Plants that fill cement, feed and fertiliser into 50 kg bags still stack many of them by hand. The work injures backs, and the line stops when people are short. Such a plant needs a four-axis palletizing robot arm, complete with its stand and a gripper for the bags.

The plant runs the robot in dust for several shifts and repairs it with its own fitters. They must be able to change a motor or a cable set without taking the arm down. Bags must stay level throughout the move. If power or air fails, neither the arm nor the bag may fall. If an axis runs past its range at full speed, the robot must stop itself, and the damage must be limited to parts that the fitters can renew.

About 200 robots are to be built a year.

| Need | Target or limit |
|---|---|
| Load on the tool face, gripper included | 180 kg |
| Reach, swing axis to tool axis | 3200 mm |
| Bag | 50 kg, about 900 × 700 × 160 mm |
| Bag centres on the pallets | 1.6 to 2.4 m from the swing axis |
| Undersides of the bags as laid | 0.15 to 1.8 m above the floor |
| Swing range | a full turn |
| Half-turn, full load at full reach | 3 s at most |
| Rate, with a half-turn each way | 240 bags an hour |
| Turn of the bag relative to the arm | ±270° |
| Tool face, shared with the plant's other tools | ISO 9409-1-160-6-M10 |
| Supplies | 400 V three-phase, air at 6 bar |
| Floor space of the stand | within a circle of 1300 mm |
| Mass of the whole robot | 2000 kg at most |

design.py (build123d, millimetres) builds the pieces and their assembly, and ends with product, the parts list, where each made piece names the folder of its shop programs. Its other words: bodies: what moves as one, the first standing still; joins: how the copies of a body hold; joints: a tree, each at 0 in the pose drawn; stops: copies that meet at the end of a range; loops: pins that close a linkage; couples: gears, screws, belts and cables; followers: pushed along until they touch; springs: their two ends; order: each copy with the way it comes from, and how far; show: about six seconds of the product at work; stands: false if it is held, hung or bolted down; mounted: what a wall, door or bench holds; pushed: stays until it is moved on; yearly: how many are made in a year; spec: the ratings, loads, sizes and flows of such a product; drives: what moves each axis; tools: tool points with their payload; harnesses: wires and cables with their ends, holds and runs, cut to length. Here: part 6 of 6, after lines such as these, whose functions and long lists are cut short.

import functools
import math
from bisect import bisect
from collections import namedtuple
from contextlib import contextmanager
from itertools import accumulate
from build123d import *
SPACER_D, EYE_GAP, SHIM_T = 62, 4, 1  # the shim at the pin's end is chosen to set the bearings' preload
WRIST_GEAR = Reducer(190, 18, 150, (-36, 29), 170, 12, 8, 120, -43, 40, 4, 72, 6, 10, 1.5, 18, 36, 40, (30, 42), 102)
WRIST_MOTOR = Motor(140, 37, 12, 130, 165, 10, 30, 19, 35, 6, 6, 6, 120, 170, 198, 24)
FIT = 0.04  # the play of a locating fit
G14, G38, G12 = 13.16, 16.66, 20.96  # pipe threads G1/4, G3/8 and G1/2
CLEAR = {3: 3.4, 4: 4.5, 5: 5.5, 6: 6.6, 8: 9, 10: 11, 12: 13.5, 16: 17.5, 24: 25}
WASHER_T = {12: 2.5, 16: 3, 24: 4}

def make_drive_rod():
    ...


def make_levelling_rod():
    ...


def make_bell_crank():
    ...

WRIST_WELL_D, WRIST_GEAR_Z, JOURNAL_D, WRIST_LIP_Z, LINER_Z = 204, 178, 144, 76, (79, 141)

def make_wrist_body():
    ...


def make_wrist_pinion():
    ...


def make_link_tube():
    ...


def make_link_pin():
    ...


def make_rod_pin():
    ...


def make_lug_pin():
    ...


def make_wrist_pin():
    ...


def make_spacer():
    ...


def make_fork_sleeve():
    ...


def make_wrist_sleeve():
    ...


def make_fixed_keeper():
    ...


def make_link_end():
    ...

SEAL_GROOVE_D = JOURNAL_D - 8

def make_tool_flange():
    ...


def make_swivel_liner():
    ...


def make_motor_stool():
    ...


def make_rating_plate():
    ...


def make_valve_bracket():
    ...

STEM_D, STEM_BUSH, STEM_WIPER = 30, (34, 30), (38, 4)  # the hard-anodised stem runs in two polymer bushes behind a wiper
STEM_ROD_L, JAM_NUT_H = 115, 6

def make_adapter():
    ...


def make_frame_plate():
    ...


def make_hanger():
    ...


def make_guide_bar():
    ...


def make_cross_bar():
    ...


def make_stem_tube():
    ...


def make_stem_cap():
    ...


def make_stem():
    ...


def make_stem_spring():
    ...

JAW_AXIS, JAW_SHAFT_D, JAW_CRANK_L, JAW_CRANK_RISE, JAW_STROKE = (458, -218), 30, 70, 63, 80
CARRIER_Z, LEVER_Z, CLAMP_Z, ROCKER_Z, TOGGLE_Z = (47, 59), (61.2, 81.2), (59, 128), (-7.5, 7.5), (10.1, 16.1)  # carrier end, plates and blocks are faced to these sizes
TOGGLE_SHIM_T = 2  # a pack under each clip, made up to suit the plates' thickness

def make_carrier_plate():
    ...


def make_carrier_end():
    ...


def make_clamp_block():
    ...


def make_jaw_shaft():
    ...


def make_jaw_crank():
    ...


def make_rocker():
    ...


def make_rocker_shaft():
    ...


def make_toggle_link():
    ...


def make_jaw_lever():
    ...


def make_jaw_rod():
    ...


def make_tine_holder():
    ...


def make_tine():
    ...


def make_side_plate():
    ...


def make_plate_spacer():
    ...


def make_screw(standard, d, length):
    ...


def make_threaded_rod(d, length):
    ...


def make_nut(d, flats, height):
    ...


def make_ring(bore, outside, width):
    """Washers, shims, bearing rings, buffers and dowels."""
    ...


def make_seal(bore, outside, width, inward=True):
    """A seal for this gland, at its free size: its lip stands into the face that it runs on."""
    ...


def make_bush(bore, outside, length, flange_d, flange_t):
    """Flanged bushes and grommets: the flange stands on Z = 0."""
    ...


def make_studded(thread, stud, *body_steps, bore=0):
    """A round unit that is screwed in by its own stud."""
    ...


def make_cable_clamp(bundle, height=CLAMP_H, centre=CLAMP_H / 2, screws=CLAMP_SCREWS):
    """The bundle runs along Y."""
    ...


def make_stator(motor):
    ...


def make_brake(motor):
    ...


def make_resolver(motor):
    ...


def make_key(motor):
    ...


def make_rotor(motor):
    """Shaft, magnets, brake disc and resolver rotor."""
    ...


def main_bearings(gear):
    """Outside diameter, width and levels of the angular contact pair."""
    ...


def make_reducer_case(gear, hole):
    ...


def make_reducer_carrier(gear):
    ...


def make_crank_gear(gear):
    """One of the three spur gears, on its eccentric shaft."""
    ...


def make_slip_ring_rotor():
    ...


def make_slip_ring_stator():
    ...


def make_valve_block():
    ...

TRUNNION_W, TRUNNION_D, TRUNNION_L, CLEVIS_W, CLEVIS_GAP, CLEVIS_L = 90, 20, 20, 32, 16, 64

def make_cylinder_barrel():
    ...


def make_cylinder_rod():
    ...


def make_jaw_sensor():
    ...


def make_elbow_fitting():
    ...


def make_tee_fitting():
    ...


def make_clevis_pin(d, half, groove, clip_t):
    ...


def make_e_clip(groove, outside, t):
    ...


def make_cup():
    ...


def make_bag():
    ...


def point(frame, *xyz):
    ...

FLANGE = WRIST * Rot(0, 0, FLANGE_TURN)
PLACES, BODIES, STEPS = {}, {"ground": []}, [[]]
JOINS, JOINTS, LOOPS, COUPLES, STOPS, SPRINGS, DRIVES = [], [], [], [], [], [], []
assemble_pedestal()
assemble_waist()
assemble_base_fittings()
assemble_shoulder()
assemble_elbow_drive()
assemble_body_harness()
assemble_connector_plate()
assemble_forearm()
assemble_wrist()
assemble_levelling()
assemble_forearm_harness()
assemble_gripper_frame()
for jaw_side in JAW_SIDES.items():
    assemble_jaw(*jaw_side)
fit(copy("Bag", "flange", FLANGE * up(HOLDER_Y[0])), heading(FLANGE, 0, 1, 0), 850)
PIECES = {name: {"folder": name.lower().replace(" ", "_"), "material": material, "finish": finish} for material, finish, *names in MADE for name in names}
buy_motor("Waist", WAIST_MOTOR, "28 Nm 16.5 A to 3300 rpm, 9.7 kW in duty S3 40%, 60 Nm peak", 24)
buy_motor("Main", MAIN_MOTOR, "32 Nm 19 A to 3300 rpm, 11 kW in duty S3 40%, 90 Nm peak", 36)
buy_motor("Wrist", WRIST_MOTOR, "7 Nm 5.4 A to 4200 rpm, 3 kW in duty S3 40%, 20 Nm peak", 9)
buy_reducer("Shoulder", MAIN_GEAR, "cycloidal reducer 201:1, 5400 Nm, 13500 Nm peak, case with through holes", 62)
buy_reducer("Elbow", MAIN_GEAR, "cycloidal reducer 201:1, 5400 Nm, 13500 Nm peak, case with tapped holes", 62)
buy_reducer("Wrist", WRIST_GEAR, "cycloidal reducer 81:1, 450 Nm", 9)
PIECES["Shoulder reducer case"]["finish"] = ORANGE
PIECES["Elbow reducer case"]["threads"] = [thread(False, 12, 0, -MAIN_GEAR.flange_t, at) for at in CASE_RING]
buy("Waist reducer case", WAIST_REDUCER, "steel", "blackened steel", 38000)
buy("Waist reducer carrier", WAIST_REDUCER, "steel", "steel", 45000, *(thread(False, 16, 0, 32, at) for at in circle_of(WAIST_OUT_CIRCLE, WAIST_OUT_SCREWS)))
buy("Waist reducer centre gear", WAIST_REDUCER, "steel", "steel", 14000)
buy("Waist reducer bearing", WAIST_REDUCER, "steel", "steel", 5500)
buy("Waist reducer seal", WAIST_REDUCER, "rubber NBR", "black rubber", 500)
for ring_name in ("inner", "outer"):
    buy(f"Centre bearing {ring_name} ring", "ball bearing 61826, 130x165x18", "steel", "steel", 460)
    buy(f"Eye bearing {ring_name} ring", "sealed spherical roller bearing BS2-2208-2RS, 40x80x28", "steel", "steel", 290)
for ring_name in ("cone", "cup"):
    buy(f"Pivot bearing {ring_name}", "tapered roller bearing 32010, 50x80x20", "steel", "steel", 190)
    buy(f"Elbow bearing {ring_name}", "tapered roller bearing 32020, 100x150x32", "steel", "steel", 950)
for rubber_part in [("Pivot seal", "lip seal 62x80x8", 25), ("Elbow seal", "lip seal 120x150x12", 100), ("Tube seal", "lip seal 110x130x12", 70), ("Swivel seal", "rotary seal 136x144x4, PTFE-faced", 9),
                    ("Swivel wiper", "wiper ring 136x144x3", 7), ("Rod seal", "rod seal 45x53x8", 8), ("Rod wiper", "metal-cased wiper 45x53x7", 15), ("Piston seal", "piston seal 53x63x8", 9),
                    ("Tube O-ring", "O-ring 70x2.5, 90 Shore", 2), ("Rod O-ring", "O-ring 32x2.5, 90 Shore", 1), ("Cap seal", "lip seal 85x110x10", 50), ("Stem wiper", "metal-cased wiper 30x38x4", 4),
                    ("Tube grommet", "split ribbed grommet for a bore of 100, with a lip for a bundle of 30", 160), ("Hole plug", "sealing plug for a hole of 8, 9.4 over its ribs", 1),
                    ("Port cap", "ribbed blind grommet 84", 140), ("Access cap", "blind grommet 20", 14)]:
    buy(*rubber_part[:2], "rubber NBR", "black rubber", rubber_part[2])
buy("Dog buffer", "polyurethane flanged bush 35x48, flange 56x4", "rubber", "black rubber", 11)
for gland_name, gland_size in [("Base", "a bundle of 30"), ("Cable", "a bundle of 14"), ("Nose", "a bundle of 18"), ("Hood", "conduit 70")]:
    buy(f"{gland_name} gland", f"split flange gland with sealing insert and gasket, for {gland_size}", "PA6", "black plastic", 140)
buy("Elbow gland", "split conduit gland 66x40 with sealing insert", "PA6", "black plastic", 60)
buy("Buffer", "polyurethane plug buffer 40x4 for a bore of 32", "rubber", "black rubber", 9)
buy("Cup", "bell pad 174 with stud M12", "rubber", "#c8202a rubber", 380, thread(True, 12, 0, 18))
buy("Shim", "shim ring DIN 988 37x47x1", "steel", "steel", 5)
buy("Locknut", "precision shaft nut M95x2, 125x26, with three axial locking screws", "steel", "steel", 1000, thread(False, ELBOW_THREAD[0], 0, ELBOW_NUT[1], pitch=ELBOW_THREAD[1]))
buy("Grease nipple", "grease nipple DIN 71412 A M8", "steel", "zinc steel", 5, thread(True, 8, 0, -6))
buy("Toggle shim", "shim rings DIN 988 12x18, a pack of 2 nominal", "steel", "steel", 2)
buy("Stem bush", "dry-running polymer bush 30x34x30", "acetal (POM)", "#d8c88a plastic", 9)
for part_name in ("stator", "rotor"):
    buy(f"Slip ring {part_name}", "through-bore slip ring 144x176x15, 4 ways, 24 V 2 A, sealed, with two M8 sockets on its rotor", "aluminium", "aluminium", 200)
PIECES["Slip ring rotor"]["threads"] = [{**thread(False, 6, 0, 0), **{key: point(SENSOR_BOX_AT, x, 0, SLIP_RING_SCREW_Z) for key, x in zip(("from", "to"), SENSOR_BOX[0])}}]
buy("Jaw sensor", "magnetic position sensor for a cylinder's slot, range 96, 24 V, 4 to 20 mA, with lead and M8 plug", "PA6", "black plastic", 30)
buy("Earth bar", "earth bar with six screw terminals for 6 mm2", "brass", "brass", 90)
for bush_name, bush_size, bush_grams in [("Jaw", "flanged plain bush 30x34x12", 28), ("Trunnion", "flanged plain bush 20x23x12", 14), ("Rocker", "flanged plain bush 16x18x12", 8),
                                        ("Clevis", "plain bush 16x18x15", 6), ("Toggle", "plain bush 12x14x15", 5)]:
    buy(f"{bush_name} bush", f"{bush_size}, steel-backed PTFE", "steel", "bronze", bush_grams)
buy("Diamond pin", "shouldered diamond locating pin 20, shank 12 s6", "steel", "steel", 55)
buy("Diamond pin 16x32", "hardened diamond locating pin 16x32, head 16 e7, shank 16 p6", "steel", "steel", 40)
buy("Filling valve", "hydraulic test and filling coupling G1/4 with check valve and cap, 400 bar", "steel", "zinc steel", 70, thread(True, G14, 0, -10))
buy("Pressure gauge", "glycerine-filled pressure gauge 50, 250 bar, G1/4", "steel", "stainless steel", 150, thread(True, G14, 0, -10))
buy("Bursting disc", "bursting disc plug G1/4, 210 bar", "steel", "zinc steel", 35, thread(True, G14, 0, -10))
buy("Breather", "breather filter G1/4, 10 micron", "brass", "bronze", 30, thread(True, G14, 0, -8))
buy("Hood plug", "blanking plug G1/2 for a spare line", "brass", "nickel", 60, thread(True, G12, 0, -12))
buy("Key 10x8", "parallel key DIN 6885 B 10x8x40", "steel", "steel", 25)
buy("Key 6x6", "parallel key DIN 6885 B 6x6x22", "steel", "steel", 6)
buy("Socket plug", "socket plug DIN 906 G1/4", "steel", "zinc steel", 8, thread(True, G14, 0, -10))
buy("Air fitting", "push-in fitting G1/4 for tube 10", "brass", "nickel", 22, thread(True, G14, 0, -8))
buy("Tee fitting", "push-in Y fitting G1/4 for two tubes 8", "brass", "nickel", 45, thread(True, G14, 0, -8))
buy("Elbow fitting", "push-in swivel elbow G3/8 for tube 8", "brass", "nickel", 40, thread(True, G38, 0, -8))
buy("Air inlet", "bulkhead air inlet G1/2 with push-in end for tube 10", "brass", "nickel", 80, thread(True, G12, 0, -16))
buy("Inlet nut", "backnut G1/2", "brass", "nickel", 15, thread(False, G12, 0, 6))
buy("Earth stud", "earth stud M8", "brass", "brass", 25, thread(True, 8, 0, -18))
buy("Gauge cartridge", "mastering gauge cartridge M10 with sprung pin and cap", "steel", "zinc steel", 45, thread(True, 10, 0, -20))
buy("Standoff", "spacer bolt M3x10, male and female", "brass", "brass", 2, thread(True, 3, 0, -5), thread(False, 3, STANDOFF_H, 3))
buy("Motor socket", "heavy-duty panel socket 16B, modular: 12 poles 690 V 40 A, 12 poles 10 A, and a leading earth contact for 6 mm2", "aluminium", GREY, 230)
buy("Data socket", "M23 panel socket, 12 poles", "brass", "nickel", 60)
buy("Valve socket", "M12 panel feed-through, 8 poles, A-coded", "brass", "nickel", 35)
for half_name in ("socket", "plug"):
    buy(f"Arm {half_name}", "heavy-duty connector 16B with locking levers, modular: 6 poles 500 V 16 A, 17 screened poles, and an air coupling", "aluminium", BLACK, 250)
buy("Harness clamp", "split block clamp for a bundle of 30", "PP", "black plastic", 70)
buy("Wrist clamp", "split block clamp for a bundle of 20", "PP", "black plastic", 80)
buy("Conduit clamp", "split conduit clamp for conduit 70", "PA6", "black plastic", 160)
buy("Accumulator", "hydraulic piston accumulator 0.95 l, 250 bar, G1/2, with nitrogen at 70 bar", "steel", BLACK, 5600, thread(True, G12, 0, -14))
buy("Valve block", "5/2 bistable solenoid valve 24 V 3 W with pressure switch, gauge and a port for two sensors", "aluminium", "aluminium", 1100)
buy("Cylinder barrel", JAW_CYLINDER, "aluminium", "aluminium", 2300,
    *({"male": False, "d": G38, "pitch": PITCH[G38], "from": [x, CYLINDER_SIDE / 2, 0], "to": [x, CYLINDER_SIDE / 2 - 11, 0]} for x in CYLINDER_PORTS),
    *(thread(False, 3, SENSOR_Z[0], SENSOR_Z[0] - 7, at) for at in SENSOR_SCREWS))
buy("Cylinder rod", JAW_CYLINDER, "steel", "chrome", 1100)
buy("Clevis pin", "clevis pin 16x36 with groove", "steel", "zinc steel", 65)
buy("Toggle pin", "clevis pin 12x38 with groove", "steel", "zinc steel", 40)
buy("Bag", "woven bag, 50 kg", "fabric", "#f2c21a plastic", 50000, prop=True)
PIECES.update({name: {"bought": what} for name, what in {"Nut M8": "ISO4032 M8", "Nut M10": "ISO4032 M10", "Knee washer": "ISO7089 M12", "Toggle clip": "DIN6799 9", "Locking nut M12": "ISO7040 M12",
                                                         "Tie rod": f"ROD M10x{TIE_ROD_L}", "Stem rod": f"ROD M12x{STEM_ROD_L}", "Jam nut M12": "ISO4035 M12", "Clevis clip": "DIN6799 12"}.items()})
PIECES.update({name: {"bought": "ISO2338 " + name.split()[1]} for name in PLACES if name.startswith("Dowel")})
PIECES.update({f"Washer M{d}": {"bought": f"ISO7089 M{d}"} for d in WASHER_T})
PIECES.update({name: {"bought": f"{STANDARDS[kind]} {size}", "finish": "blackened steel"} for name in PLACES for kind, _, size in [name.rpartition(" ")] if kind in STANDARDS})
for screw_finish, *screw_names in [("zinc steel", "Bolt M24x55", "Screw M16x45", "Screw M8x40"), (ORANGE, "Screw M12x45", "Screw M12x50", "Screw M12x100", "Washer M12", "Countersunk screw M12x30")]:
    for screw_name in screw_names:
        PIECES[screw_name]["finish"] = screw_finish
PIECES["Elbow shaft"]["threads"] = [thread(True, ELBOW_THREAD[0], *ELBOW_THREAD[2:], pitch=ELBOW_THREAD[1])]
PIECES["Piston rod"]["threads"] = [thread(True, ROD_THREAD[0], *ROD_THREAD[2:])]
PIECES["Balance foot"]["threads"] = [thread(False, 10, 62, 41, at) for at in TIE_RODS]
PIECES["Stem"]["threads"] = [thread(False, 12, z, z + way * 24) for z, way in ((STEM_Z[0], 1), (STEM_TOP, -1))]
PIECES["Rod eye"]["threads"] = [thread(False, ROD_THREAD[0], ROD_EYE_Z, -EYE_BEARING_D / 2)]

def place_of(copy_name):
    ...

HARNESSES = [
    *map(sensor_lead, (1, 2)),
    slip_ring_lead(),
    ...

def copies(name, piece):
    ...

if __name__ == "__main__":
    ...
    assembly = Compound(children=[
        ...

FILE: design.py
        *copies("Set screw M6x8", make_screw("ISO4026", 6, 8)),  # Set screw M6x8
        *copies("Bell crank", make_bell_crank()),  # Bell crank
        *copies("Spacer", make_spacer()),  # Spacer
        *copies("Link tube", make_link_tube()),  # Link tube
        *copies("Link end", make_link_end()),  # Link end
        *copies("Link pin", make_link_pin()),  # Link pin
        *copies("Shim", make_ring(37, 47, SHIM_T)),  # Shim
        *copies("Drive rod", make_drive_rod()),  # Drive rod
        *copies("Fork sleeve", make_fork_sleeve()),  # Fork sleeve
        *copies("Fixed keeper", make_fixed_keeper()),  # Fixed keeper
        *copies("Dowel 6x20", make_ring(0, 6, 20)),  # Dowel 6x20
        *copies("Levelling rod", make_levelling_rod()),  # Levelling rod
        *copies("Countersunk screw M12x35", make_screw("ISO10642", 12, 35)),  # Countersunk screw M12x35
        *copies("Rod pin", make_rod_pin()),  # Rod pin
        *copies("Lug pin", make_lug_pin()),  # Lug pin
        *copies("Wrist body", make_wrist_body()),  # Wrist body
        *copies("Swivel liner", make_swivel_liner()),  # Swivel liner
        *copies("Wrist reducer case", make_reducer_case(WRIST_GEAR, CLEAR[8])),  # Wrist reducer case
        *copies("Wrist reducer carrier", make_reducer_carrier(WRIST_GEAR)),  # Wrist reducer carrier
        *copies("Wrist reducer bearing", make_ring(WRIST_GEAR.carrier_d + FIT, *main_bearings(WRIST_GEAR)[:2])),  # Wrist reducer bearing
        *copies("Wrist reducer seal", make_seal(WRIST_GEAR.carrier_d, main_bearings(WRIST_GEAR)[0], 8)),  # Wrist reducer seal
        *copies("Wrist reducer crank gear", make_crank_gear(WRIST_GEAR)),  # Wrist reducer crank gear
        *copies("Motor stool", make_motor_stool()),  # Motor stool
        *copies("Screw M8x90", make_screw("ISO4762", 8, 90)),  # Screw M8x90
        *copies("Wrist motor stator", make_stator(WRIST_MOTOR)),  # Wrist motor stator
        *copies("Wrist motor rotor", make_rotor(WRIST_MOTOR)),  # Wrist motor rotor
        *copies("Wrist motor brake", make_brake(WRIST_MOTOR)),  # Wrist motor brake
        *copies("Wrist motor resolver", make_resolver(WRIST_MOTOR)),  # Wrist motor resolver
        *copies("Key 6x6", make_key(WRIST_MOTOR)),  # Key 6x6
        *copies("Wrist pinion", make_wrist_pinion()),  # Wrist pinion
        *copies("Screw M6x55", make_screw("ISO4762", 6, 55)),  # Screw M6x55
        *copies("Screw M10x30", make_screw("ISO4762", 10, 30)),  # Screw M10x30
        *copies("Tool flange", make_tool_flange()),  # Tool flange
        *copies("Slip ring rotor", make_slip_ring_rotor()),  # Slip ring rotor
        *copies("Slip ring stator", make_slip_ring_stator()),  # Slip ring stator
        *copies("Swivel wiper", make_seal(SEAL_GROOVE_D, JOURNAL_D, 3, False)),  # Swivel wiper
        *copies("Swivel seal", make_seal(SEAL_GROOVE_D, JOURNAL_D, 4, False)),  # Swivel seal
        *copies("Screw M10x40", make_screw("ISO4762", 10, 40)),  # Screw M10x40
        *copies("Tee fitting", make_tee_fitting()),  # Tee fitting
        *copies("Air fitting", make_studded(G14, 8, (18, 20), bore=7)),  # Air fitting
        *copies("Access cap", make_bush(0, 20.4, 14, 36, 7)),  # Access cap
        *copies("Rating plate", make_rating_plate()),  # Rating plate
        *copies("Valve bracket", make_valve_bracket()),  # Valve bracket
        *copies("Screw M8x20", make_screw("ISO4762", 8, 20)),  # Screw M8x20
        *copies("Valve block", make_valve_block()),  # Valve block
        *copies("Wrist clamp", make_cable_clamp(20)),  # Wrist clamp
        *copies("Wrist sleeve", make_wrist_sleeve()),  # Wrist sleeve
        *copies("Wrist pin", make_wrist_pin()),  # Wrist pin
        *copies("Frame plate", make_frame_plate()),  # Frame plate
        *copies("Adapter", make_adapter()),  # Adapter
        *copies("Dowel 10x50", make_ring(0, 10, 50)),  # Dowel 10x50
        *copies("Hanger", make_hanger()),  # Hanger
        *copies("Cross bar", make_cross_bar()),  # Cross bar
        *copies("Screw M10x55", make_screw("ISO4762", 10, 55)),  # Screw M10x55
        *copies("Guide bar", make_guide_bar()),  # Guide bar
        *copies("Set screw M8x12", make_screw("ISO4026", 8, 12)),  # Set screw M8x12
        *copies("Stem tube", make_stem_tube()),  # Stem tube
        *copies("Stem bush", make_ring(STEM_D + FIT, *STEM_BUSH)),  # Stem bush
        *copies("Stem wiper", make_seal(STEM_D, *STEM_WIPER)),  # Stem wiper
        *copies("Stem cap", make_stem_cap()),  # Stem cap
        *copies("Stem spring", make_stem_spring()),  # Stem spring
        *copies("Stem", make_stem()),  # Stem
        *copies("Stem rod", make_threaded_rod(12, STEM_ROD_L)),  # Stem rod
        *copies("Jam nut M12", make_nut(12, 18, JAM_NUT_H)),  # Jam nut M12
        *copies("Cup", make_cup()),  # Cup
        *copies("Locking nut M12", make_nut(12, 18, 14.4)),  # Locking nut M12
        *copies("Cylinder barrel", make_cylinder_barrel()),  # Cylinder barrel
        *copies("Cylinder rod", make_cylinder_rod()),  # Cylinder rod
        *copies("Jaw sensor", make_jaw_sensor()),  # Jaw sensor
        *copies("Screw M3x16", make_screw("ISO4762", 3, 16)),  # Screw M3x16
        *copies("Elbow fitting", make_elbow_fitting()),  # Elbow fitting
        *copies("Rocker", make_rocker()),  # Rocker
        *copies("Rocker shaft", make_rocker_shaft()),  # Rocker shaft
        *copies("Clevis bush", make_ring(16, 18, 15)),  # Clevis bush
        *copies("Toggle bush", make_ring(12, 14, 15)),  # Toggle bush
        *copies("Clevis pin", make_clevis_pin(16, CLEVIS_W / 2, 12, 1.3)),  # Clevis pin
        *copies("Clevis clip", make_e_clip(12, 23, 1.3)),  # Clevis clip
        *copies("Knee washer", make_ring(13, 24, WASHER_T[12])),  # Knee washer
        *copies("Toggle link", make_toggle_link()),  # Toggle link
        *copies("Toggle pin", make_clevis_pin(12, TOGGLE_Z[1] + TOGGLE_SHIM_T / 2, 9, 1.1)),  # Toggle pin
        *copies("Toggle shim", make_ring(12, 18, TOGGLE_SHIM_T)),  # Toggle shim
        *copies("Toggle clip", make_e_clip(9, 18.5, 1.1)),  # Toggle clip
        *copies("Jaw crank", make_jaw_crank()),  # Jaw crank
        *copies("Carrier plate", make_carrier_plate()),  # Carrier plate
        *copies("Jaw bush", make_bush(JAW_SHAFT_D + 0.06, 34, 12, 42, 1.9)),  # Jaw bush
        *copies("Trunnion bush", make_bush(TRUNNION_D + 0.06, 23, 12, 30, 1.5)),  # Trunnion bush
        *copies("Rocker bush", make_bush(16.06, 18, 12, 24, 1.5)),  # Rocker bush
        *copies("Clamp block", make_clamp_block()),  # Clamp block
        *copies("Carrier end", make_carrier_end()),  # Carrier end
        *copies("Jaw shaft", make_jaw_shaft()),  # Jaw shaft
        *copies("Jaw lever", make_jaw_lever()),  # Jaw lever
        *copies("Dowel 10x70", make_ring(0, 10, 70)),  # Dowel 10x70
        *copies("Side plate", make_side_plate()),  # Side plate
        *copies("Plate spacer", make_plate_spacer()),  # Plate spacer
        *copies("Tine holder", make_tine_holder()),  # Tine holder
        *copies("Button screw M8x50", make_screw("ISO7380", 8, 50)),  # Button screw M8x50
        *copies("Tine", make_tine()),  # Tine
        *copies("Button screw M8x25", make_screw("ISO7380", 8, 25)),  # Button screw M8x25
        *copies("Jaw rod", make_jaw_rod()),  # Jaw rod
        *copies("Bag", make_bag()),  # Bag
    ])

product = {
    "name": "Bag palletizing robot",
    "yearly": 200,
    "pieces": PIECES,
    "bodies": BODIES,
    "joins": JOINS,
    "joints": JOINTS,
    "loops": LOOPS,
    "couples": COUPLES,
    "stops": STOPS,
    "springs": SPRINGS,
    "followers": [{"joint": "stop dog", "between": ["Stop dog-1", "Turntable-1"], "pushed": True}],
    "drives": DRIVES,
    "harnesses": HARNESSES,
    "tools": [{"on": "Tool flange-1", "at": point(FLANGE), "payload_kg": 180}],  # gripper and bag are part of these 180 kg
    "order": STEPS[0],
    "stands": False,
    "mounted": ["Pedestal floor-1"],
    "show": [
        {"move": {"shoulder": -8, "elbow": -18}, "seconds": 0.8},
        {"move": {"waist": -80, "flange": -48, "shoulder": 12, "elbow": -10}, "seconds": 1.4},
        {"move": {"shoulder": 30, "elbow": 22}, "seconds": 1},
        {"move": {"right piston": JAW_STROKE, "left piston": JAW_STROKE, "shoulder": 27, "elbow": 19}, "seconds": 0.5},
        {"move": {"shoulder": 12, "elbow": -10}, "seconds": 0.8},
        {"move": {"waist": 0, "flange": 0, "shoulder": 0, "elbow": 0}, "seconds": 1.3},
        {"move": {"right piston": 0, "left piston": 0}, "seconds": 0.5},
    ],
    # pedestal, gripper and bag are estimated at 230, 100 and 50 kg.
    "spec": {"grams": 1580000, "volts": 400, "mates": [["Tool flange-1", "PCD 160"]], "loads": [{"on": "Tool flange-1", "newtons": 1770}, {"in": "Balance tube-1", "bar": 210}],
             "flows": [{"of": "air", "bar": 6, "in": point(place_of(f"Air fitting-{k}"), 0, 0, 18), "out": point(place_of(f"Tee fitting-{k}"), 0, 0, 4), "bore": 4} for k in (1, 2)]},
}
